**Background**

Electrical contractors fit out small shops, stairwells and workshops with modular circuit breakers. They need a lockable metal distribution enclosure that hangs on an indoor wall, often in a corridor where people brush past. It is sold empty. The installer wires it, and untrained people then reset breakers in it.

**Goals**

- Hold 24 modules of 18 mm on 35 x 7.5 rail to IEC 60715. Devices follow DIN 43880: a nose 45 mm high, shoulders up to 45 mm and toggles up to 70 mm in front of the rail.
- Open only with a key. A user at the open door reaches device fronts and nothing live.
- Let one electrician expose all wiring with a screwdriver, without disturbing the devices. The door opens at least 100°.
- Terminate neutral and protective conductors of at least 20 circuits, plus a 25 mm² stranded supply.
- Close off at least six unused ways.

**Constraints**

- At most 350 wide, 450 high and 140 mm deep, over everything that stands out.
- At most 5.5 kg empty, so that one person can hang it on M6 or M8 anchors.
- 230/400 V, 63 A; clearance 5.5 mm and creepage 6.3 mm to the case.
- Door to protective terminals: at most 0.1 ohm.
- Inside air at most 20 K above the room with 25 W of losses.
- IP31 when mounted and shut.
- Twelve devices with their wires weigh 20 N. Rails, terminals and inner parts take a 60 N push towards the wall.
- Cables enter from below through three M32 openings.
- 30,000 a year.

The maker is a sheet-metal firm with laser cutting, presses, brakes, welding and powder coating. Its suppliers offer machining, castings, mouldings, extrusions, rolled sections, headed parts, locks, cable sets and standard hardware.

The designer's answer:

## What the box must hold and keep out

Twelve modules are 216 mm long. Hanging on the wall, the box weighs 46 N and two full rows add 40 N, so the two upper anchors carry about 43 N each. The harder load is the 60 N push of an installer clipping on a breaker or leaning on a screwdriver.

Positions below are x from the box's centre (hinge side positive), y back from the front face and z from mid-height.

## Fitting 24 ways into the limits

1. **Two rows of twelve.** One row of 24 is 432 mm long and exceeds the 350 mm width. Three rows of eight at the same pitch make the box 520 mm high against 450. Two rows, 125 mm apart, fit a case 310 x 395 x 120.

2. **Depth in layers.** The inner cover's back lies at y = 33, and the rail's front lips at 81.7. That leaves 48.7 mm for device shoulders and 80.9 mm from rail to door sheet for toggles. Another 30 mm behind the rails lets wires pass.

3. **An inset door.** A door laid over the front with the same 15 mm flange gives 120 + 15 + 5 for the lock head, or 140 mm. That uses the whole depth limit and puts an edge in the corridor. The inset door lies flush, and only the lock head stands out, by 5 mm. The price is a front without a gasket, unfit for spray and still to be tested with dripping water. The door's relieved corners leave openings of 3.7 x 4.0 mm, so the frame is closed behind them. On the lock side the door stop does this, ending 1 mm from head and sill; on the hinge side two small angles do, and the door's heel clears them by 0.7 mm before paint.

## The case

4. **Three welded sheets of 0.8 mm steel DC01.** A separate front frame screwed to a box adds a joint to align and bond. Here one shell forms back, sides, side borders, reveals and ledges. Top and bottom lie over its edges and form the rest of the frame. Sheet parts weigh about 3.6 kg; 1.0 mm sheet adds 0.9 kg and exceeds the mass limit.

5. **One outline for top and bottom.** The bottom is the top's pressing turned half round, with cable holes instead of the pivot hole. Turning it swaps left and right, so each panel has a pivot boss at both ends.

6. **Hanging.** Two keyholes, 9 mm wide with a 17 mm entry, take the upper anchors first. Two 9 mm holes below finish the job.

## Door, pivots and lock

7. **Two 4 mm pins inside the frame.** Leaf hinges would stand outside, within reach. The axis is at x = 125, y = 6.2. The door's rounded front corner swings at 9.8 mm radius and the jamb is 10.5 mm away, so 0.7 mm remains before paint. Below the door, a 0.8 mm boss, the fixed pin's 0.8 mm flange and a 0.8 mm nylon washer fill the 2.4 mm gap and carry the weight. The upper pin only guides. An E-clip holds it, so the door comes off for service.

8. **A bought quarter-turn lock.** It fits a 22.2 mm hole with flats 20.2 mm apart. Its cam reaches 9.3 mm behind a full-height door stop, with 0.6 mm free for paint and bend scatter.

9. **Rows, terminals and cover stand 4 mm left of centre.** The cover must come straight off between the stop's edge at x = -123.5 and the open door's heel at 115.5. The middle of that passage is x = -4, so rows, terminals and cover are centred there.

## Rails, cover and terminals

10. **Rails on two Z-shaped supports.** These are 2 mm steel with extruded M5 collars, located on pegs in the back. At mid-span, 60 N x 200 mm / 4 = 3,000 N·mm. Over about 70 mm³ at a slot, this is 43 N/mm². Pushed over one screw, a support bends with 60 x 13 / 16, or about 49 N/mm², in the 24 mm under the rail. The lowest yield is about 140.

11. **One ribbed cover.** It overlaps the side ledges by 4 mm and those of head and sill by 15 mm. The 79 mm strip between the windows spans 228 mm. Flat, it would sag about 21 mm under 60 N; two ribs, 10 mm wide and 5 mm high, cut that to about 0.2 mm, after the cover's sides settle 0.8 mm onto their ledges. Ribs 6 mm wide and 2.4 mm high would reach about 137 N/mm² there, close to the steel's lowest yield of about 140. A push at a window's edge is worse: far from a rib, the flat sheet bends with about half the load, 30 N·mm per mm, even if clamped at the nearest rib or ledge. That is 6 x 30 / 0.8², or about 281 N/mm², so a rib starts 2 mm from each long edge, four in all. Windows are 217 x 46. Eight snap-in blanks close spare ways.

12. **Two like brass bars, neutral above and earth below.** Each has 22 circuit terminals and two supply terminals in the middle. The least section is 31 mm², so 63 A gives 2.0 A/mm². Glass-filled nylon carriers keep the bar 8 mm from the nearest stud through air. Creepage is over 20 mm: about 14 down the post and 9 along the floor.

13. **Bonding by leads, not by pivots.** Loose pivots are no reliable earth path. A 10 mm² lead joins earth bar and case, and a 4 mm² flexible lead joins case and door. The door's lead starts on the hinge-side ledge, beside the cover, and stays connected when the cover comes off.

## Making 30,000 a year

- **Shell:** pierced, notched and part-folded in a progressive die; side walls folded on a brake. One bend radius throughout.
- **Top, bottom:** stamped, embossed and folded.
- **Door, cover, door stop, corner angles:** blanked and folded; the two trays need relieved corners. The cover's ribs are pressed before its windows are pierced, so that the edges stay true.
- **Rail supports, cam:** progressive dies.
- **Rails:** galvanised steel DX51D, slotted, roll-formed and cropped.
- **Terminal bars:** brass C360 flat, sawn, drilled and tapped.
- **Carriers, blanks:** injection moulded in PA6-GF30 V0 and PC-ABS V0, with draft.
- **Upper pivot pin:** cold headed, groove rolled.
- **Finish:** 80 micron powder on case, door and cover, with threads, pivots and earth points masked; zinc on pin and cam.
- **Bought:** lock, weld studs and nuts, fixed pin, grommets, screws, washers, nuts, E-clip and cable for the leads.

## Assembly

1. Weld supports, door stop, corner angles and studs to the shell, nuts to top and bottom, the fixed pin to the bottom, and an earth stud to the door.
2. Weld on top and bottom, dress the seams, coat.
3. Fit grommets, carriers, bars and terminal screws.
4. Connect the earth leads to the case; screw on the rails.
5. Fit the cover and blanks.
6. Fit lock and cam to the door, and connect its lead.
7. Lower the door onto the washer and fixed pin. Push the upper pin up from inside the door and clip it.

## Check against the brief

- **24 modules:** met; each 225 mm rail takes the 216 mm, with 48.7 mm for 45 mm shoulders and 80.9 mm for 70 mm toggles.
- **Key:** to be tested; with the door shut, a thin tool in the top gap may still work the upper pin's clip off. If it does, the pin must be secured inside the door's tray.
- **Nothing live in reach:** met with devices and blanks fitted; gaps of about 1 mm stop the 12 mm test finger. Eight blanks are supplied; more than eight empty ways need extra ones.
- **Access:** met; four screws free the cover. The door opens to 122°, with 100° asked.
- **Terminals:** met; 22 circuits against 20, and 7 mm supply bores for a 25 mm² stranded conductor, at most 6.6 mm across.
- **Unused ways:** met, eight against six.
- **Size:** met; 310 x 397 x 125 mm over grommets and lock, within 350 x 450 x 140.
- **Mass:** met, 4.65 kg of the 5.5 allowed.
- **63 A:** to be tested; the bars see only 2.0 A/mm², but the screwed joints heat too.
- **Clearance and creepage:** met, 8 mm and over 20 mm for 5.5 and 6.3.
- **Door bond:** to be tested; paint left under a lug would spoil it.
- **Temperature:** to be tested. 25 W / (0.29 m² x 5.5 W/m²K) gives about 16 K without vents.
- **IP31:** to be tested, with the probe and dripping water. The straight gaps are at most 2.4 mm. With side and top gaps of 2.1 and 2.4 mm, even square door corners would leave room for 2.6 mm before paint, so the frame does the closing. Behind the 3.7 mm wide openings at the relieved corners, the door stop reaches 12 mm from the jamb and the angles 4 mm. Both leave (356 - 354) / 2 = 1 mm at head and sill, so a 2.5 mm probe meets steel 15 mm behind the front.
- **Device weight:** met; with the weight about 40 mm in front of the rail's back, each rail screw is pulled by 20 x 40 / 12 / 2, or about 33 N. That is below the 60 N that each support is sized for.
- **60 N push:** met on rails and supports, as summed above, and on the bars: 60 x 194 / 4 / 112 at a supply bore is about 26 N/mm², and brass yields above 120. It is to be tested on the cover. One rib with the sheet beside it has a section modulus of about 44 mm³, so a push at a window's edge gives 60 x 228 / 4 / 44, or about 78 N/mm². Spread over 10 mm of edge, the push bends the 2 mm of flat sheet before the rib with 60 x 2 / 10 = 12 N·mm per mm. That is 6 x 12 / 0.8², or about 113 N/mm². Both are below the lowest yield of about 140, but a narrow tool tip presses harder. The test must also cover the flat 52 mm between the outer ribs and the ledges of head and sill. If either place dents, the cover needs thicker sheet.
- **Cable entry:** met, three 32.3 mm holes.
- **Anchors:** met; the 9 mm slots and 17 mm entries pass M8 with its 15 mm head, and M6 with a 12 mm washer.

Weak spots still open: nothing holds the door open. Forced past 122°, it levers on the border at 258 / 10.3, or 25 to 1, and bends the frame at the pivots. Before release it needs a stay that holds and stops it between 100° and 122°.

design.py (build123d, millimetres) builds the pieces and their assembly, and ends with product, the parts list, where each made piece names the folder of its shop programs. Its other words: bodies: what moves as one, the first standing still; joins: how the copies of a body hold; joints: a tree, each at 0 in the pose drawn; after: joints that move first; holds_by: the pair that keeps a setting, or hand, or load; flexible: thin and springy; stops: copies that meet at the end of a range; order: each copy with the way it comes from, and how far; show: about six seconds of the product at work; stands: false if it is held, hung or bolted down; mounted: what a wall, door or bench holds; carries: the load of its use; yearly: how many are made in a year; spec: the ratings, loads, sizes and flows of such a product; turn: leaves its place by turning; harnesses: wires and cables with their ends, holds and runs, cut to length.

FILE: design.py
"""Wall-mounted steel distribution enclosure for 2 x 12 modules, IP31."""
from math import asin, atan2, degrees, hypot, radians, tan

from build123d import *


# Case; its front face is y = 0
WIDTH, DEPTH, HEIGHT = 310, 120, 395
T = 0.8  # sheet and inside bend radius
BEND = 2 * T  # outside bend radius
BORDER, GAP, SIDE_GAP = 19.5, 2.4, 2.1
JAMB_X, JAMB_Z = WIDTH / 2 - BORDER, HEIGHT / 2 - BORDER
WALL_X, BACK_Y = WIDTH / 2 - T, DEPTH - T  # inner faces
END_X = WIDTH / 2 - BEND  # where the mitres meet the rounded corners
WALL_HOLE, WALL_PITCH, KEYHOLE_D, KEYHOLE_DROP = 9, (180, 230), 17, 14
ENTRY_D, ENTRY_XS, ENTRY_Y = 32.3, (-65, 0, 65), 60  # M32 gland holes
GROMMET_D, GROMMET_RIM, GROMMET_SQUEEZE = 38, 2, 0.35
MID = GROMMET_RIM + HEIGHT / 2

# Door and pivots
DOOR_W, DOOR_H = 2 * (JAMB_X - SIDE_GAP), 2 * (JAMB_Z - GAP)
DOOR_D, HEEL_RELIEF = 15, 3
STOP_W, STOP_L = 12, 354  # the door shuts on this strip, and the cam turns behind it
CORNER_W, CORNER_H, CORNER_L = 4, 12, 12  # angles close the frame behind the door's corners on the hinge side
PIVOT_X, PIVOT_Y = 125, 6.2
PIVOT_HOLE, THRUST_T = 4.2, 0.8
WELD_STUD_L, WELD_FLANGE_D, WELD_FLANGE = 8, 5.5, 0.8  # ISO 13918: the lower pivot and the carriers' studs
BOSS_D, BOSS_H = 5.9, GAP - THRUST_T - WELD_FLANGE
PIN_D, PIN_L, PIN_HEAD_D, PIN_HEAD_H, PIN_CHAMFER = 4, 8, 5.8, 1.5, 0.3  # upper pivot
GROOVE_D, GROOVE_W, GROOVE_AT = 3.2, 0.65, T + 0.2  # for a DIN 6799 clip on top of the door

# Quarter-turn lock in the standard 22.2 x 20.2 cut-out
LOCK_X = -103.5
LOCK_HEAD_D, LOCK_HEAD_H, PLUG_D = 28, 5, 15.5
LOCK_D, LOCK_FLATS, LOCK_L, LOCK_PLAY = 22, 20, 18, 0.2
LOCK_TURN, LUG_ANGLE, SQUARE = 90, 30, 8
CAM_T, CAM_R, CAM_NOTCH_R, CAM_TIP_R, CAM_HOLE = 2, 10, 8, 4, SQUARE + 0.1
CAM_NOTCH = LOCK_TURN + LUG_ANGLE
CAM_Y = LOCK_L + 0.1
PLUG_END = CAM_Y + CAM_T - 0.2  # the square ends inside the cam, so that the screw clamps it
CAM_OFFSET = CAM_Y - (DOOR_D + T + 0.6)  # the tongue leaves room for paint and for the scatter of the bends
CAM_CRANK, CAM_GRIP, CAM_RAMP = 14, 24, 5

# Rails: IEC 60715 top hat 35 x 7.5
RAIL_W, RAIL_H, RAIL_TROUGH, RAIL_T, RAIL_R = 35, 7.5, 27, 1, 0.8
RAIL_L, SLOT_L, SLOT_W, SLOT_PITCH = 225, 15, 5.3, 25
FIELD_X = -4  # rows, bars and cover are centred between the door stop and the open door
ROW_ZS, BAR_ZS = (62.5, -62.5), (145, -145)  # from mid-height
FIX_X = (RAIL_L - SLOT_PITCH) / 2  # the screws stand in the end slots
SUPPORT_T, COLLAR_H, SCREW_LAND, RAIL_WASHER_T = 2, 2, 13, 0.6
SUPPORT_L, SUPPORT_H, SUPPORT_FOOT, SUPPORT_THREAD = 160, 30, 20, 5
SUPPORT_Y = BACK_Y - SUPPORT_H
PEG_D, PEG_H, PEG_HOLE, PEG_AT, PEG_PITCH = 4, 0.45, 4.3, 24, 100  # pegs in the back locate the supports

# Inner cover: lies on a ledge of the frame all round; windows for DIN 43880 noses
COVER_W, COVER_H, COVER_D, COVER_Y = 236, 350, 6, 33
OPENING_W, OPENING_H = 228, 320  # between the ledges
MODULE, MODULES = 18, 12
WINDOW_W, WINDOW_H = MODULES * MODULE + 1, 46
COVER_FIX_X, COVER_FIX_Z, COVER_HOLE, COVER_WASHER_T, NUT_HOLE = 85, 168, 5.5, 0.5, 5
RIB_L, RIB_W, RIB_H, RIB_R, RIB_PITCH = 214, 10, 5, 2, 70  # one beside each long edge of the windows
BLANK_WAYS, BLANK_H, BLANK_WALL, BLANK_TIP, BARB, BLANK_PLAY = 4, 8, 1.3, 3.5, 0.5, 0.5
BLANK_GRIP = 0.1  # each leg presses this far on the window's edge
BLANK_L, BLANK_SLIT = MODULE - 0.2, 1.2  # slits beside the end walls let the legs spring
BLANK_XS = [FIELD_X + ((MODULES - 1) / 2 - i) * MODULE for i in range(BLANK_WAYS)]

# Neutral and earth bars: a way for each outgoing circuit, and two in the middle for up to 25 mm2
BAR_L, BAR_W, BAR_H = 204, 8, 14
WAYS, WAY_FIRST, WAY_PITCH, WAY_D, WAY_Z, WAY_THREAD = 22, 14, 7.5, 5.5, 5.5, 4
FEED_XS, FEED_D, FEED_THREAD = (-5, 5), 7, 5
WAY_XS = sorted(side * (WAY_FIRST + i * WAY_PITCH) for side in (-1, 1) for i in range(WAYS // 2))
TERMINAL_L = 12
TERMINAL_OPEN = 5  # backed off for the installer's wires; the earth link's screw bears on its ferrule
POST_X, POST_D, POST_H, POST_HOLE, BAR_HOLE = 97, 8, 16, 2.9, 3.9
CARRIER_L, CARRIER_W, CARRIER_H, CARRIER_WALL, CARRIER_HOLE = 212, 20, 6, 2, 5.5
CARRIER_FIX_X, CARRIER_WASHER_T, RECESS_D, RECESS_H = 78, 1, 7.5, 1
CARRIER_SEAT = RECESS_H + CARRIER_WALL

# Flanged earth studs for M6 lugs
STUD_L, STUD_FLANGE, TOOTHED_T, LUG_T, WASHER_T = 12, 1.5, 0.7, 0.8, 1.6
DOOR_STUD = (85, T, MID - 105)  # low, on the hinge side
LEAD_STUD = (125, COVER_Y + T, MID - 85)  # on the hinge-side ledge, beside the cover
LINK_STUD = (50, BACK_Y, MID - 105)

# Middle lines of the folded sections
M, B = T / 2, SUPPORT_T / 2
LEDGE_Y = COVER_Y + T + M  # the side ledges lap behind those of head and sill
SHELL_PATH = [(FIELD_X - OPENING_W / 2, LEDGE_Y), (-JAMB_X - M, LEDGE_Y), (-JAMB_X - M, M), (-WALL_X - M, M),
              (-WALL_X - M, BACK_Y + M), (WALL_X + M, BACK_Y + M),
              (WALL_X + M, M), (JAMB_X + M, M), (JAMB_X + M, LEDGE_Y), (FIELD_X + OPENING_W / 2, LEDGE_Y)]
END_PATH = [(COVER_Y + M, (OPENING_H - HEIGHT) / 2), (COVER_Y + M, M - BORDER), (M, M - BORDER), (M, -M), (DEPTH, -M)]
STOP_PATH = [(STOP_W, M), (M, M), (M, COVER_Y - DOOR_D)]
CORNER_PATH = [(-CORNER_W, M), (-M, M), (-M, CORNER_H)]
SUPPORT_PATH = [(-SCREW_LAND, B), (SCREW_LAND, B), (SCREW_LAND, SUPPORT_H - B), (SCREW_LAND + SUPPORT_FOOT, SUPPORT_H - B)]
RAIL_HALF = [((RAIL_TROUGH - RAIL_T) / 2, RAIL_T / 2), ((RAIL_TROUGH - RAIL_T) / 2, RAIL_H - RAIL_T / 2),
             (RAIL_W / 2, RAIL_H - RAIL_T / 2)]
RAIL_PATH = [(-u, v) for u, v in reversed(RAIL_HALF)] + RAIL_HALF
TONGUE = CAM_T / 2 - CAM_OFFSET
CAM_PATH = [(-CAM_R, CAM_T / 2), (CAM_CRANK, CAM_T / 2), (CAM_CRANK + CAM_OFFSET / tan(radians(20)), TONGUE),
            (CAM_GRIP, TONGUE), (CAM_GRIP + CAM_RAMP, TONGUE + CAM_RAMP * tan(radians(15)))]
MITRE = [(JAMB_X + BEND, BEND - BORDER), (END_X, END_X - WIDTH / 2)]  # from the top edge
BOSSES = [(x, PIVOT_Y, -BORDER) for x in (-PIVOT_X, PIVOT_X)]

ON_BASE = (Align.CENTER, Align.CENTER, Align.MIN)
HANGING = (Align.CENTER, Align.CENTER, Align.MAX)


def folded(path, thickness=T, radius=None):
    """Section of a sheet folded along its middle line."""
    with BuildSketch() as section:
        with BuildLine():
            FilletPolyline(*path, radius=(radius or thickness) + thickness / 2)
        trace(line_width=thickness)
    return section.sketch


def channel_path(width, depth):
    """Middle line of a sheet with both edges folded down."""
    return [(M - width / 2, -depth), (M - width / 2, -M), (width / 2 - M, -M), (width / 2 - M, -depth)]


def tray(width, height, depth):
    """A panel on z = 0 with four edges folded down and relieved corners."""
    with BuildPart() as panel:
        for plane, across, along in ((Plane.XZ, width, height), (Plane.YZ, height, width)):
            with BuildSketch(plane):
                add(folded(channel_path(across, depth)))
            extrude(amount=along / 2 - BEND, both=True)
    return panel.part


def keyhole():
    with BuildSketch() as hole:
        with Locations((0, -KEYHOLE_DROP / 2)):
            SlotCenterToCenter(KEYHOLE_DROP, WALL_HOLE, rotation=90)
        with Locations((0, -KEYHOLE_DROP)):
            Circle(KEYHOLE_D / 2)
    return hole.sketch


def make_shell():
    with BuildPart() as shell:
        with BuildSketch():
            add(folded(SHELL_PATH))
        extrude(amount=HEIGHT / 2 - T, both=True)
        with BuildSketch(Plane.XZ):  # mitres; the jambs end under the head and over the sill
            with Locations((0, HEIGHT / 2)):
                Polygon((0, -BORDER), (JAMB_X + BEND, -BORDER), *MITRE, (END_X, 0), (0, 0), align=None)
            mirror(about=Plane.YZ)
            mirror(about=Plane.XZ)
        extrude(amount=-DEPTH / 2, mode=Mode.SUBTRACT)
        with BuildSketch(Plane.XZ.offset(-DEPTH)):  # it hangs by the upper wall holes while the lower ones are screwed
            with Locations(*[(side * WALL_PITCH[0] / 2, WALL_PITCH[1] / 2) for side in (-1, 1)]):
                add(keyhole())
            with Locations(*[(side * WALL_PITCH[0] / 2, -WALL_PITCH[1] / 2) for side in (-1, 1)]):
                Circle(WALL_HOLE / 2)
        extrude(amount=T, mode=Mode.SUBTRACT)
        for face, mode in ((BACK_Y, Mode.ADD), (DEPTH, Mode.SUBTRACT)):  # half-sheared pegs
            with BuildSketch(Plane.XZ.offset(-face)):
                with Locations((FIELD_X, 0)), GridLocations(2 * (FIX_X - PEG_AT), PEG_PITCH, 2, 2):
                    Circle(PEG_D / 2)
            extrude(amount=PEG_H, mode=mode)
    return shell.part


def end_panel():
    """Top or bottom: it lies over the edges of the walls, and folds into border, reveal and ledge."""
    with BuildPart() as panel:
        with BuildSketch(Plane.YZ):
            add(folded(END_PATH))
        extrude(amount=END_X, both=True)
        with BuildSketch(Plane.XZ):  # mitres
            Polygon((JAMB_X + BEND, -2 * BORDER), (END_X, -2 * BORDER), *reversed(MITRE), align=None)
            mirror(about=Plane.YZ)
        extrude(amount=-DEPTH / 2, mode=Mode.SUBTRACT)
        with BuildSketch(Plane.XZ.offset(T - COVER_Y)):  # the ledge passes between the jambs
            with Locations((JAMB_X - BEND, BEND - BORDER)):
                Rectangle(BORDER, 2 * BORDER, align=(Align.MIN, Align.MAX))
            mirror(about=Plane.YZ)
        extrude(amount=-BORDER, mode=Mode.SUBTRACT)
        with BuildSketch() as roof:
            with Locations((0, BEND)):
                Rectangle(WIDTH, DEPTH - BEND, align=(Align.CENTER, Align.MIN))
            fillet(roof.vertices().group_by(Axis.Y)[-1], BEND)
        extrude(amount=-T)
        with BuildSketch(Plane.XZ.offset(-COVER_Y)):  # for the cover's screws
            with Locations(*[(x, COVER_FIX_Z - HEIGHT / 2) for x in (-COVER_FIX_X, COVER_FIX_X)]):
                Circle(NUT_HOLE / 2)
        extrude(amount=-T, mode=Mode.SUBTRACT)
        with Locations(*BOSSES):  # embossed pivot bosses
            Cone(BOSS_D / 2, BOSS_D / 2 + BOSS_H, BOSS_H, align=HANGING)
            with Locations((0, 0, T)):
                Cone(BOSS_D / 2, BOSS_D / 2 + BOSS_H, BOSS_H, align=HANGING, mode=Mode.SUBTRACT)
    return panel.part


def make_top():
    with BuildPart() as top:
        add(end_panel())
        with Locations(BOSSES[-1]):
            Cylinder(PIVOT_HOLE / 2, BOSS_H, align=HANGING, mode=Mode.SUBTRACT)
    return top.part


def make_bottom():
    with BuildPart() as bottom:
        add(end_panel())
        with Locations(*[(x, ENTRY_Y) for x in ENTRY_XS]):
            Hole(ENTRY_D / 2)
    return bottom.part


def make_door_stop():
    with BuildPart() as stop:
        with BuildSketch():
            add(folded(STOP_PATH))
        extrude(amount=STOP_L / 2, both=True)
    return stop.part


def make_corner_angle():
    with BuildPart() as angle:
        with BuildSketch():
            add(folded(CORNER_PATH))
        extrude(amount=CORNER_L / 2, both=True)
    return angle.part


def lock_section(play=0):
    with BuildSketch() as section:
        Circle((LOCK_D + play) / 2)
        Rectangle(LOCK_FLATS + play, LOCK_FLATS + play, mode=Mode.INTERSECT)
    return section.sketch


def make_door():
    with BuildPart() as door:
        add(tray(DOOR_W, DOOR_H, DOOR_D))
        with BuildSketch():
            with Locations((LOCK_X, 0)):
                add(lock_section(LOCK_PLAY))
        extrude(amount=-T, mode=Mode.SUBTRACT)
        with BuildSketch(Plane.XZ):
            with Locations((PIVOT_X, -PIVOT_Y)):
                Circle(PIVOT_HOLE / 2)
            with Locations((DOOR_W / 2 - BEND, -DOOR_D)):  # the heel is cut back to swing clear of the cover's way
                Polygon((-HEEL_RELIEF, 0), (BEND, 0), (BEND, HEEL_RELIEF), (0, HEEL_RELIEF), align=None)
        extrude(amount=DOOR_H / 2, both=True, mode=Mode.SUBTRACT)
    return door.part


def make_cover():
    with BuildPart() as cover:
        add(tray(COVER_W, COVER_H, COVER_D))
        with BuildSketch():
            with Locations(*[(0, z) for z in ROW_ZS]):
                RectangleRounded(WINDOW_W, WINDOW_H, T)
            with Locations((-FIELD_X, 0)), GridLocations(2 * COVER_FIX_X, 2 * COVER_FIX_Z, 2, 2):
                Circle(COVER_HOLE / 2)
        extrude(amount=-T, mode=Mode.SUBTRACT)
        for face, mode in ((-T, Mode.ADD), (0, Mode.SUBTRACT)):  # embossed ribs
            with BuildSketch(Plane.XY.offset(face - RIB_H)):
                with Locations(*[(0, z) for z in ROW_ZS]), GridLocations(0, RIB_PITCH, 1, 2):
                    RectangleRounded(RIB_L, RIB_W, RIB_R)
            extrude(amount=RIB_H, taper=-45, mode=mode)
    return cover.part


def make_rail_support():
    with BuildPart() as support:
        with BuildSketch():
            add(folded(SUPPORT_PATH, SUPPORT_T))
        extrude(amount=SUPPORT_L / 2, both=True)
        with Locations(*[Location((0, 0, z), (-90, 0, 0)) for z in ROW_ZS]):  # extruded, tapped collars
            Cylinder((SUPPORT_THREAD + SUPPORT_T) / 2, SUPPORT_T + COLLAR_H, align=ON_BASE)
            Cylinder(SUPPORT_THREAD / 2, SUPPORT_T + COLLAR_H, align=ON_BASE, mode=Mode.SUBTRACT)
        with BuildSketch(Plane.XZ.offset(-SUPPORT_H)):
            with Locations((PEG_AT, 0)), GridLocations(0, PEG_PITCH, 1, 2):
                Circle(PEG_HOLE / 2)
        extrude(amount=SUPPORT_T, mode=Mode.SUBTRACT)
    return support.part


def make_din_rail():
    with BuildPart() as rail:
        with BuildSketch(Plane.YZ):
            add(folded(RAIL_PATH, RAIL_T, RAIL_R))
        extrude(amount=RAIL_L / 2, both=True)
        with BuildSketch():
            with GridLocations(SLOT_PITCH, 0, RAIL_L // SLOT_PITCH, 1):
                SlotOverall(SLOT_L, SLOT_W)
        extrude(amount=RAIL_T, mode=Mode.SUBTRACT)
    return rail.part


def make_terminal_bar():
    with BuildPart() as bar:
        Box(BAR_L, BAR_W, BAR_H, align=ON_BASE)
        for xs, bore, screw in ((WAY_XS, WAY_D, WAY_THREAD), (FEED_XS, FEED_D, FEED_THREAD)):
            with Locations(*[(x, 0, WAY_Z) for x in xs]):
                Cylinder(bore / 2, BAR_W, rotation=(90, 0, 0), mode=Mode.SUBTRACT)
                Cylinder(screw / 2, BAR_H, align=ON_BASE, mode=Mode.SUBTRACT)
        with GridLocations(2 * POST_X, 0, 2, 1):
            Hole(BAR_HOLE / 2)
    return bar.part


def carrier_form(inset=0):
    """The carrier's drafted outside, or its hollow one wall further in."""
    with BuildPart() as form:
        with BuildSketch(Plane.XY.offset(CARRIER_H)):
            RectangleRounded(CARRIER_L - 2 * inset, CARRIER_W - 2 * inset, 5 - inset)
        extrude(amount=CARRIER_H - inset, dir=(0, 0, -1), taper=1)
        fillet(form.edges().group_by(Axis.Z)[0], 1 if inset else 2.5)
        with GridLocations(2 * CARRIER_FIX_X, 0, 2, 1):  # the floor steps over the studs' flanges
            Cylinder(RECESS_D / 2 + inset, RECESS_H + inset, align=ON_BASE, mode=Mode.SUBTRACT)
    return form.part


def make_bar_carrier():
    with BuildPart() as carrier:
        add(carrier_form())
        add(carrier_form(CARRIER_WALL), mode=Mode.SUBTRACT)
        with BuildSketch(Plane.XY.offset(CARRIER_WALL)):
            with GridLocations(2 * POST_X, 0, 2, 1):
                Circle(POST_D / 2)
        extrude(amount=POST_H - CARRIER_WALL, taper=1)
        with BuildSketch(Plane.XY.offset(POST_H)):  # blind, so that the floor insulates the screws from the case
            with GridLocations(2 * POST_X, 0, 2, 1):
                Circle(POST_HOLE / 2)
        extrude(amount=POST_H - CARRIER_WALL, dir=(0, 0, -1), taper=0.5, mode=Mode.SUBTRACT)
        with GridLocations(2 * CARRIER_FIX_X, 0, 2, 1):
            Hole(CARRIER_HOLE / 2)
    return carrier.part


def blank_hollow():
    """The drafted room between the blank's legs."""
    with BuildSketch() as hollow:
        with Locations((0, -BLANK_TIP)):
            Trapezoid(WINDOW_H - 2 * BLANK_WALL, BLANK_TIP + BLANK_H - BLANK_WALL, 89, align=(Align.CENTER, Align.MIN))
        fillet(hollow.vertices().group_by(Axis.Y)[-1], 0.6)
    return hollow.sketch


def make_blank():
    edge, catch = WINDOW_H / 2, -T - BLANK_PLAY
    leg = edge + BLANK_GRIP
    with BuildPart() as blank:
        with BuildSketch(Plane.YZ):  # each leg has a bead before the cover and a barb behind it
            Polygon((0, -BLANK_TIP), (edge - 0.3, -BLANK_TIP), (edge + BARB, catch - 0.5), (edge + BARB, catch),
                    (leg, catch), (leg, 0), (edge + 1.2, 0), (edge + 1.2, 1), (leg, 1), (leg, BLANK_H), (0, BLANK_H),
                    align=None)
            mirror(about=Plane.YZ)
            add(blank_hollow(), mode=Mode.SUBTRACT)
        extrude(amount=BLANK_L / 2, both=True)
        with BuildSketch(Plane.XY.offset(BLANK_H - BLANK_WALL)):  # end walls reach down into the window
            with GridLocations(BLANK_L - BLANK_WALL, 0, 2, 1):
                Rectangle(BLANK_WALL, WINDOW_H - 2 * (BLANK_WALL + BLANK_SLIT))
        extrude(amount=BLANK_H - BLANK_WALL + T, dir=(0, 0, -1), taper=1)
    return blank.part


def make_pivot_pin():
    with BuildPart() as pin:
        Cylinder(PIN_HEAD_D / 2, PIN_HEAD_H, align=HANGING)
        Cylinder(PIN_D / 2, PIN_L, align=ON_BASE)
        ends = pin.edges().filter_by(GeomType.CIRCLE).sort_by(Axis.Z)
        chamfer([ends[0], ends[-1]], PIN_CHAMFER)
        with Locations((0, 0, GROOVE_AT)):
            add(washer(GROOVE_D, PIN_HEAD_D, GROOVE_W), mode=Mode.SUBTRACT)
    return pin.part


def sector(inner, outer, start, angle):
    with BuildSketch() as ring:
        with BuildLine():
            CenterArc((0, 0), (inner + outer) / 2, start, angle)
        trace(line_width=outer - inner)
    return ring.sketch


def cam_outline(length):
    """Hub and tongue; the ends of the hub's notch meet the lug of the lock."""
    with BuildSketch() as outline:
        Rectangle(length, 2 * CAM_R, align=(Align.MIN, Align.CENTER))
        fillet(outline.vertices().group_by(Axis.X)[-1], CAM_TIP_R)
        Circle(CAM_R)
        add(sector(CAM_NOTCH_R, CAM_R + 1, 180 - CAM_NOTCH / 2, CAM_NOTCH), mode=Mode.SUBTRACT)
    return outline.sketch


def make_cam():
    with BuildPart() as cam:
        with BuildSketch(Plane.XZ):  # cranked, with a lead-in ramp at the tip
            add(folded(CAM_PATH, CAM_T))
        extrude(amount=CAM_R, both=True)
        tip = cam.faces().sort_by(Axis.X)[-1]
        fillet(tip.edges().sort_by(SortBy.LENGTH)[:2], CAM_TIP_R)
        with BuildSketch():
            add(cam_outline(2 * CAM_GRIP))
            RectangleRounded(CAM_HOLE, CAM_HOLE, CAM_T / 2, mode=Mode.SUBTRACT)
        extrude(amount=CAM_R, both=True, mode=Mode.INTERSECT)
    return cam.part


# Bought parts; the lock's wafers, springs and circlip and its two loose keys stay undrawn
def make_lock_housing():
    with BuildPart() as housing:
        with BuildSketch(Plane.XZ) as head:
            Polygon((0, 0), (0, -LOCK_HEAD_H), (PLUG_D / 2 + 1.75, -LOCK_HEAD_H), (LOCK_HEAD_D / 2, -2),
                    (LOCK_HEAD_D / 2, 0), align=None)
            fillet([v for v in head.vertices() if v.X > 1 and v.Y < -1], 2)
        revolve(axis=Axis.Z)
        extrude(lock_section(), LOCK_L)
        with BuildSketch(Plane.XY.offset(LOCK_L)):  # stop lug
            add(sector(CAM_NOTCH_R + 0.3, CAM_R + 0.5, 180 + CAM_NOTCH / 2 - LUG_ANGLE, LUG_ANGLE))
        extrude(amount=CAM_T)
        with Locations((0, 0, -LOCK_HEAD_H)):
            Cylinder(PLUG_D / 2 + 0.05, LOCK_L, align=ON_BASE, mode=Mode.SUBTRACT)
        Hole(6.05)
    return housing.part


def make_lock_plug():
    with BuildPart() as plug:
        with Locations((0, 0, -LOCK_HEAD_H)):
            Cylinder(PLUG_D / 2, LOCK_L, align=ON_BASE)
            chamfer(plug.edges().sort_by(Axis.Z)[0], 0.4)
            Cone(6.3, 6, 0.2, align=ON_BASE, mode=Mode.SUBTRACT)  # dished face
        Cylinder(6, CAM_Y, align=ON_BASE)
        with BuildSketch():
            RectangleRounded(SQUARE, SQUARE, 1)
        extrude(amount=PLUG_END)
        with Locations((0, 0, PLUG_END)):
            Hole(6 / 2, 10)  # M6
        with BuildSketch(Plane.XY.offset(-LOCK_HEAD_H)):  # warded keyway
            Circle(2.3)
            with Locations((0.3, 1.2), (-0.3, -1.2)):
                RectangleRounded(1.8, 8.5, 0.4)
        extrude(amount=12, mode=Mode.SUBTRACT)
    return plug.part


def nut(thread, flats, height):
    with BuildPart() as hexagon:
        with BuildSketch():
            RegularPolygon(flats / 2, 6, major_radius=False)
            Circle(thread / 2, mode=Mode.SUBTRACT)
        extrude(amount=height)
    return hexagon.part


def washer(bore, outside, thickness):
    with BuildPart() as ring:
        Cylinder(outside / 2, thickness, align=ON_BASE)
        Hole(bore / 2)
    return ring.part


def toothed_washer(bore, outside, thickness):
    with BuildPart() as ring:
        add(washer(bore, outside, thickness))
        with PolarLocations(outside / 2, 12):
            Box(outside / 5, 0.6, thickness, align=ON_BASE, mode=Mode.SUBTRACT)
    return ring.part


def pan_screw(thread, length, head_d, head_h):
    with BuildPart() as screw:
        Cylinder(head_d / 2, head_h, align=ON_BASE)
        fillet(screw.edges().sort_by(Axis.Z)[-1], head_h / 2)
        Cylinder(thread / 2, length, align=HANGING)
        with BuildSketch(Plane.XY.offset(head_h)):
            Rectangle(thread, thread / 5)
            Rectangle(thread / 5, thread)
        extrude(amount=-head_h / 2, mode=Mode.SUBTRACT)
    return screw.part


def cheese_screw(thread, head_d, head_h):
    with BuildPart() as screw:
        Cylinder(head_d / 2, head_h, align=ON_BASE)
        Cylinder(thread / 2, TERMINAL_L, align=HANGING)
        with Locations((0, 0, head_h)):
            Box(1.2, head_d, 1.2, align=HANGING, mode=Mode.SUBTRACT)
    return screw.part


def make_weld_nut():
    with BuildPart() as square:
        Box(7, 7, 3.5, align=ON_BASE)
        Hole(4 / 2)
    return square.part


def make_cam_screw():
    with BuildPart() as screw:
        with BuildSketch():
            RegularPolygon(10 / 2, 6, major_radius=False)
        extrude(amount=4)
        Cylinder(6 / 2, 8, align=HANGING)
    return screw.part


def make_e_clip():
    with BuildPart() as clip:
        add(washer(GROOVE_D, 7, 0.6))
        Box(7, 2.7, 2, align=(Align.MIN, Align.CENTER, Align.CENTER), mode=Mode.SUBTRACT)
    return clip.part


def weld_stud(shank, length=WELD_STUD_L, flange_d=WELD_FLANGE_D, flange_h=WELD_FLANGE):
    with BuildPart() as stud:
        Cylinder(flange_d / 2, flange_h, align=ON_BASE)
        Cylinder(shank / 2, length, align=ON_BASE)
    return stud.part


def make_grommet():
    neck, rim, inside = ENTRY_D / 2 + GROMMET_SQUEEZE, GROMMET_D / 2, GROMMET_RIM + T
    with BuildPart() as grommet:
        with BuildSketch(Plane.XZ):  # membrane, outer rim, groove and tapered inner bead
            Polygon((0, 0), (rim - 1, 0), (rim, GROMMET_RIM), (neck, GROMMET_RIM), (neck, inside), (neck + 0.7, inside),
                    (neck - 1, inside + 3), (neck - 3, inside + 3), (neck - 3, 1), (0, 1), align=None)
        revolve(axis=Axis.Z)
    return grommet.part


# Places: the piece's own z points to the front or the rear
FRONT, REAR = (90, 0, 0), (-90, 0, 0)
HALVES = [Location((0, 0, MID), (0, turn, 0)) for turn in (0, 180)]
LOCK = Location((LOCK_X, 0, MID), (-90, 0, 180))
LOWER_PIVOT = Location((PIVOT_X, PIVOT_Y, MID - JAMB_Z + BOSS_H))
UPPER_PIVOT = Location((PIVOT_X, PIVOT_Y, MID + DOOR_H / 2 - GROOVE_AT))  # the pin hangs on its clip
RAILS = [Location((FIELD_X, SUPPORT_Y, MID + z), FRONT) for z in ROW_ZS]
RAIL_FIXINGS = [place * Pos(x, 0, RAIL_T) for place in RAILS for x in (-FIX_X, FIX_X)]
CARRIERS = [Location((FIELD_X, BACK_Y, MID + z), FRONT) for z in BAR_ZS]
CARRIER_FIXINGS = [place * Pos(x, 0) for place in CARRIERS for x in (-CARRIER_FIX_X, CARRIER_FIX_X)]
BARS = [place * Pos(0, 0, POST_H) for place in CARRIERS]
COVER_FIXINGS = [Location((x, COVER_Y - T, MID + z), FRONT)
                 for z in (COVER_FIX_Z, -COVER_FIX_Z) for x in (-COVER_FIX_X, COVER_FIX_X)]
STUDS = [Location(DOOR_STUD, REAR), Location(LEAD_STUD, FRONT), Location(LINK_STUD, FRONT)]
LINK_WAY = BARS[1] * Pos(FEED_XS[1], BAR_W / 2, WAY_Z)
LUGS = [place * Pos(0, 0, STUD_FLANGE) for place in STUDS]  # each lug lies on its stud's bare flange

if __name__ == "__main__":
    support, rail, bar, carrier = make_rail_support(), make_din_rail(), make_terminal_bar(), make_bar_carrier()
    blank, grommet, weld_nut, corner = make_blank(), make_grommet(), make_weld_nut(), make_corner_angle()
    earth_stud, carrier_stud = weld_stud(6, STUD_L, 14, STUD_FLANGE), weld_stud(4)
    rail_screw, cover_screw, bar_screw = pan_screw(5, 8, 9.5, 3.7), pan_screw(4, 8, 8, 3.1), pan_screw(3.5, 22, 6.6, 2.9)
    way_screw, feed_screw = cheese_screw(WAY_THREAD, 7, 2.6), cheese_screw(FEED_THREAD, 8.5, 3.3)
    m4_toothed, m5_toothed = toothed_washer(4.3, 8, COVER_WASHER_T), toothed_washer(5.3, 10, RAIL_WASHER_T)
    m4_washer, m4_nut = washer(4.3, 12, CARRIER_WASHER_T), nut(4, 7, 3.2)
    m6_washer, m6_toothed, m6_nut = washer(6.4, 12, WASHER_T), toothed_washer(6.4, 11, TOOTHED_T), nut(6, 10, 5.2)
    assembly = Compound(children=[
        Location((0, 0, MID)) * make_shell(),  # Shell-1
        HALVES[0] * Pos(0, 0, HEIGHT / 2) * make_top(),  # Top-1
        HALVES[1] * Pos(0, 0, HEIGHT / 2) * make_bottom(),  # Bottom-1
        Location((-JAMB_X, DOOR_D, MID)) * make_door_stop(),  # Door stop-1
        *[Pos(JAMB_X, DOOR_D, MID + side * (STOP_L - CORNER_L) / 2) * corner for side in (1, -1)],  # Corner angle
        *[Pos(FIELD_X, 0) * half * Pos(-FIX_X, SUPPORT_Y) * support for half in HALVES],  # Rail support
        *[place * Pos(0, 0, -2 * T) * Rot(180, 0, 0) * weld_nut for place in COVER_FIXINGS],  # Weld nut
        *[Pos(x, ENTRY_Y) * grommet for x in ENTRY_XS],  # Grommet
        *[place * rail for place in RAILS],  # DIN rail
        *[place * m5_toothed for place in RAIL_FIXINGS],  # Rail washer
        *[place * Pos(0, 0, RAIL_WASHER_T) * rail_screw for place in RAIL_FIXINGS],  # Rail screw
        CARRIERS[0] * carrier,  # Neutral carrier-1
        CARRIERS[1] * carrier,  # Earth carrier-1
        *[place * carrier_stud for place in CARRIER_FIXINGS],  # Carrier stud
        *[place * Pos(0, 0, CARRIER_SEAT) * m4_washer for place in CARRIER_FIXINGS],  # Carrier washer
        *[place * Pos(0, 0, CARRIER_SEAT + CARRIER_WASHER_T) * m4_nut for place in CARRIER_FIXINGS],  # Carrier nut
        *[place * bar for place in BARS],  # Terminal bar
        *[place * Pos(x, 0, BAR_H) * bar_screw for place in BARS for x in (-POST_X, POST_X)],  # Bar screw
        *[place * Pos(x, 0, BAR_H + TERMINAL_OPEN) * way_screw for place in BARS for x in WAY_XS],  # Terminal screw
        *[place * Pos(x, 0, BAR_H + TERMINAL_OPEN) * feed_screw for place in BARS for x in FEED_XS],  # Supply terminal screw
        Location((FIELD_X, COVER_Y, MID), REAR) * make_cover(),  # Cover-1
        *[place * m4_toothed for place in COVER_FIXINGS],  # Cover washer
        *[place * Pos(0, 0, COVER_WASHER_T) * cover_screw for place in COVER_FIXINGS],  # Cover screw
        *[Location((x, COVER_Y - T, MID + z), FRONT) * blank for z in ROW_ZS for x in BLANK_XS],  # Blank
        Location((0, 0, MID), FRONT) * make_door(),  # Door-1
        LOWER_PIVOT * weld_stud(PIN_D),  # Fixed pin-1
        LOWER_PIVOT * Pos(0, 0, WELD_FLANGE) * washer(4.3, 9, THRUST_T),  # Thrust washer-1
        UPPER_PIVOT * make_pivot_pin(),  # Pivot pin-1
        UPPER_PIVOT * Pos(0, 0, GROOVE_AT) * Rot(0, 0, 90) * make_e_clip(),  # E-clip-1
        LOCK * make_lock_housing(),  # Lock housing-1
        LOCK * make_lock_plug(),  # Lock plug-1
        LOCK * Pos(0, 0, T) * nut(LOCK_D, 27, 5),  # Lock nut-1
        LOCK * Pos(0, 0, CAM_Y) * make_cam(),  # Cam-1
        LOCK * Pos(0, 0, CAM_Y + CAM_T) * m6_toothed,  # Cam washer-1
        LOCK * Pos(0, 0, CAM_Y + CAM_T + TOOTHED_T) * make_cam_screw(),  # Cam screw-1
        *[place * earth_stud for place in STUDS],  # Earth stud
        *[place * Pos(0, 0, LUG_T) * m6_washer for place in LUGS],  # Earth washer
        *[place * Pos(0, 0, LUG_T + WASHER_T) * m6_toothed for place in LUGS],  # Toothed washer
        *[place * Pos(0, 0, LUG_T + WASHER_T + TOOTHED_T) * m6_nut for place in LUGS],  # Earth nut
    ])


FORE, AFT, UP, DOWN, INWARD = [0, -1, 0], [0, 1, 0], [0, 0, 1], [0, 0, -1], [-1, 0, 0]


def copies(name, last, first=1):
    return [f"{name}-{i}" for i in range(first, last + 1)]


def put(names, way=FORE, travel=DEPTH + 10):
    return {"put": [names] if isinstance(names, str) else names, "from": way, "travel": travel}


def made(folder, material, finish):
    return {"folder": folder, "material": material, "finish": finish}


def thread(male, d, pitch, start, end):
    return [{"male": male, "d": d, "pitch": pitch, "from": [0, 0, start], "to": [0, 0, end]}]


def ring_lug(number, out, axis):
    return {"on": f"Earth stud-{number}", "by": "ring M6", "at": list(LUGS[number - 1].position), "out": out, "row": axis}


# The door opens until its face meets the rounded edge of the hinge-side border.
EDGE_X, EDGE_Y = JAMB_X + BEND - PIVOT_X, PIVOT_Y - BEND
DOOR_OPEN = round(180 - degrees(asin((PIVOT_Y + BEND) / hypot(EDGE_X, EDGE_Y)) + atan2(EDGE_Y, EDGE_X)), 1)
GREY = "#d3d5d3 paint"
LOCK_UNIT = "quarter-turn wafer lock M22 x 18, 8 mm square drive, with two keys"
TOOTHED_M6 = {"bought": "toothed washer DIN 6797 A M6", "material": "spring steel", "finish": "zinc steel"}
LUG_STACK = ("Earth washer", "Toothed washer", "Earth nut")
PLATED = {"material": "mild steel S235", "finish": "zinc steel"}

product = {
    "name": "Wall-mounted steel distribution enclosure, 24 modules",
    "yearly": 30000,
    "pieces": {
        "Shell": made("shell", "steel DC01", GREY),
        "Top": made("top", "steel DC01", GREY),
        "Bottom": made("bottom", "steel DC01", GREY),
        "Rail support": made("rail_support", "steel DC01", GREY),
        "Door stop": made("door_stop", "steel DC01", GREY),
        "Corner angle": made("corner_angle", "steel DC01", GREY),
        "Door": made("door", "steel DC01", GREY),
        "Cover": made("cover", "steel DC01", GREY),
        "DIN rail": made("din_rail", "galvanised steel DX51D", "zinc steel"),
        "Neutral carrier": made("bar_carrier", "PA6-GF30 V0", "#1f5fb4 plastic"),
        "Earth carrier": made("bar_carrier", "PA6-GF30 V0", "#2f9a45 plastic"),
        "Terminal bar": made("terminal_bar", "brass C360", "brass"),
        "Blank": {**made("blank", "PC-ABS V0", "white plastic"), "flexible": True},
        "Pivot pin": made("pivot_pin", "cold-heading steel C10C", "zinc steel"),
        "Cam": made("cam", "steel DC01", "zinc steel"),
        "Lock housing": {"bought": LOCK_UNIT, "material": "zinc", "finish": "chrome",
                         "threads": thread(True, LOCK_D, 1.5, 0, LOCK_L)},
        "Lock plug": {"bought": LOCK_UNIT, "material": "zinc", "finish": "chrome",
                      "threads": thread(False, 6, 1, PLUG_END, PLUG_END - 10)},
        "Lock nut": {"bought": "lock nut M22 x 1.5, 27 across flats", "material": "mild steel S235",
                     "finish": "zinc steel", "threads": thread(False, LOCK_D, 1.5, 0, 5)},
        "Earth stud": {"bought": "earthing weld stud M6x12, flange 14", "material": "mild steel S235", "finish": "copper",
                       "threads": thread(True, 6, 1, STUD_FLANGE, STUD_L)},
        "Grommet": {"bought": "membrane grommet M32", "material": "rubber EPDM", "finish": "grey rubber"},
        "Carrier stud": {"bought": "weld stud ISO 13918 PT M4x8", "material": "mild steel S235", "finish": "copper",
                         "threads": thread(True, 4, 0.7, WELD_FLANGE, WELD_STUD_L)},
        "Fixed pin": {"bought": "weld pin ISO 13918 UT 4x8, A2", "material": "stainless steel 304",
                      "finish": "stainless steel"},
        "Weld nut": {"bought": "square weld nut DIN 928 M4", "material": "mild steel S235", "finish": GREY,
                     "threads": thread(False, 4, 0.7, 0, 3.5)},
        "Terminal screw": {"bought": "cheese head screw DIN 84 M4x12", **PLATED,
                           "threads": thread(True, WAY_THREAD, 0.7, 0, -TERMINAL_L)},
        "Supply terminal screw": {"bought": "cheese head screw DIN 84 M5x12", **PLATED,
                                  "threads": thread(True, FEED_THREAD, 0.8, 0, -TERMINAL_L)},
        "Toothed washer": TOOTHED_M6,
        "Cam washer": TOOTHED_M6,
        "Cover washer": {**TOOTHED_M6, "bought": "toothed washer DIN 6797 A M4"},
        "Rail washer": {**TOOTHED_M6, "bought": "toothed washer DIN 6797 A M5"},
        "Carrier washer": {"bought": "large washer DIN 9021 M4", **PLATED},
        "Carrier nut": {"bought": "ISO4032 M4"},
        "Earth washer": {"bought": "ISO7089 M6"},
        "Earth nut": {"bought": "ISO4032 M6"},
        "Thrust washer": {"bought": "NYLON M4"},
        "E-clip": {"bought": "DIN6799 3.2"},
        "Cam screw": {"bought": "ISO4017 M6x8"},
        "Rail screw": {"bought": "ISO7045 M5x8"},
        "Cover screw": {"bought": "ISO7045 M4x8"},
        "Bar screw": {"bought": "TAPPING 3.5x22"},
    },
    "bodies": {
        "case": ["Shell-1"],
        "door": ["Door-1", "Lock housing-1", "Lock nut-1", "Earth stud-1", "Toothed washer-1", "Earth washer-1",
                 "Earth nut-1", "Pivot pin-1", "E-clip-1"],
        "plug": ["Lock plug-1", "Cam-1", "Cam washer-1", "Cam screw-1"],
    },
    "joins": [
        # Laser seams with filler along the walls' edges and the mitres, dressed flush; spot welds where the ledges lap
        ["Top-1", "Shell-1", "weld"], ["Bottom-1", "Shell-1", "weld"],
        # Spot welds
        *[[name, "Shell-1", "weld"] for name in ["Door stop-1", *copies("Corner angle", 2), *copies("Rail support", 2)]],
        # Stud and projection welds, on pips that stay undrawn
        *[[name, "Shell-1", "weld"] for name in [*copies("Earth stud", 3, 2), *copies("Carrier stud", 4)]],
        ["Earth stud-1", "Door-1", "weld"], ["Fixed pin-1", "Bottom-1", "weld"],
        *[[name, "Top-1", "weld"] for name in copies("Weld nut", 2)],
        *[[name, "Bottom-1", "weld"] for name in copies("Weld nut", 4, 3)],
        *[[name, "Cover-1", "snap"] for name in copies("Blank", 2 * BLANK_WAYS)],
        *[[name, "Bottom-1", "snap"] for name in copies("Grommet", 3)],
    ],
    "joints": [
        {"name": "door", "type": "hinge", "on": "case", "moves": "door", "at": [PIVOT_X, PIVOT_Y, MID], "axis": UP,
         "range": [0, DOOR_OPEN], "after": {"lock": LOCK_TURN}, "holds_by": "hand"},
        {"name": "lock", "type": "hinge", "on": "door", "moves": "plug", "at": [LOCK_X, 0, MID], "axis": AFT,
         "range": [0, LOCK_TURN], "holds_by": ["Lock plug-1", "Lock housing-1"]},  # by its wafers, with the key out
    ],
    "stops": [
        {"joint": "door", "at": 0, "between": ["Door-1", "Door stop-1"]},
        {"joint": "door", "at": DOOR_OPEN, "between": ["Door-1", "Shell-1"]},
        {"joint": "lock", "at": 0, "between": ["Cam-1", "Lock housing-1"]},
        {"joint": "lock", "at": LOCK_TURN, "between": ["Cam-1", "Lock housing-1"]},
    ],
    "order": [
        {"put": ["Shell-1"]},
        put(copies("Rail support", 2)),
        put(["Door stop-1", *copies("Corner angle", 2)]),
        put([*copies("Earth stud", 3, 2), *copies("Carrier stud", 4)]),
        {"group": "top", "steps": [{"put": ["Top-1"]}, put(copies("Weld nut", 2), AFT)]},
        {"group": "bottom", "steps": [{"put": ["Bottom-1"]}, put(copies("Weld nut", 4, 3), AFT),
                                      put("Fixed pin-1", UP, 30)]},
        put("@top", UP, 50),
        put("@bottom", DOWN, 50),  # the welded case is now coated
        put(copies("Grommet", 3), DOWN, 20),
        put(["Neutral carrier-1", "Earth carrier-1"]),
        put(copies("Carrier washer", 4)),
        put(copies("Carrier nut", 4)),
        put(copies("Terminal bar", 2)),
        put(copies("Bar screw", 4)),
        put([*copies("Terminal screw", 2 * WAYS), *copies("Supply terminal screw", 4)]),
        *[put(copies(name, 3, 2)) for name in LUG_STACK],
        put(copies("DIN rail", 2)),
        put(copies("Rail washer", 4)),
        put(copies("Rail screw", 4)),
        put("Cover-1"),
        put(copies("Cover washer", 4)),
        put(copies("Cover screw", 4)),
        *[put(name) for name in copies("Blank", 2 * BLANK_WAYS)],
        {"group": "door", "steps": [
            {"put": ["Door-1"]},
            put("Earth stud-1", AFT, 30),  # the door is now coated
            put(["Lock housing-1", "Lock plug-1"], FORE, 30),
            *[put(f"{name}-1", AFT, 30) for name in ("Lock nut", "Cam", "Cam washer", "Cam screw")],
            *[put(f"{name}-1", AFT, 30) for name in LUG_STACK]]},  # over the lead's lug, with the door beside its jamb
        {"put": ["Thrust washer-1"], "path": [[0, 0, 10], [0, -30, 0]]},
        # The door is lowered onto the fixed pin, unlocked and leaning forward, and is then stood up.
        {"put": ["@door"], "turn": {"at": [PIVOT_X, BEND, MID - DOOR_H / 2], "axis": [1, 0, 0], "angle": 3},
         "path": [[0, 0, 10], [0, -50, 0]]},
        put("Pivot pin-1", DOWN, 15),  # from inside the door's tray, with the door open
        put("E-clip-1", FORE, 15),
    ],
    "harnesses": [
        {"name": "Earth link", "after": "Supply terminal screw-4",
         "ends": {"bar": {"on": "Terminal bar-2", "by": "ferrule", "at": list(LINK_WAY.position), "out": UP},
                  "case": ring_lug(3, INWARD, FORE)},
         "runs": [["bar", 60, "case"]],  # behind the lower row
         "wires": [["PE", "bar.1", "case.1", "10 mm2 flex green-yellow"]]},
        {"name": "Door bond", "after": "Supply terminal screw-4",
         "ends": {"case": ring_lug(2, DOWN, FORE), "door": {**ring_lug(1, DOWN, AFT), "after": "Cam screw-1"}},
         "runs": [["case", 130, [120, 24, MID - 140], [100, 14, MID - 155], "door"]],  # a loop beside the hinge
         "wires": [["PE", "case.1", "door.1", "4 mm2 flex green-yellow"]]},
    ],
    "show": [{"move": {"lock": LOCK_TURN}, "seconds": 0.8}, {"move": {"door": 110}, "seconds": 2.4},
             {"move": {"door": 0}, "seconds": 2}, {"move": {"lock": 0}, "seconds": 0.8}],
    "stands": False,
    "mounted": ["Shell-1"],
    "carries": [{"on": [name], "newtons": 20} for name in copies("DIN rail", 2)],  # twelve breakers and their wires
    # Sold empty: the electrical ratings hold with the installer's breakers, which give the protection.
    "spec": {"size": [WIDTH, DEPTH + LOCK_HEAD_H, HEIGHT + GROMMET_RIM], "grams": 4650,
             "volts": 400, "amps": 63, "hz": 50, "ka": 6, "watts_lost": 25, "cooling": "AN", "ip": 31,
             "loads": [{"on": name, "newtons": 60, "way": AFT}  # clipping a breaker on, leaning on a screwdriver
                       for name in ("DIN rail-1", "Terminal bar-1", "Cover-1")],
             "mates": [*[[name, "DIN rail"] for name in copies("DIN rail", 2)],
                       *[[name, "stud M6", list(place.position), list(place.z_axis.direction)]
                         for name, place in zip(copies("Earth stud", 3), LUGS)],
                       *[["Bottom-1", "gland hole M32", [x, ENTRY_Y, GROMMET_RIM], DOWN] for x in ENTRY_XS]]},
}
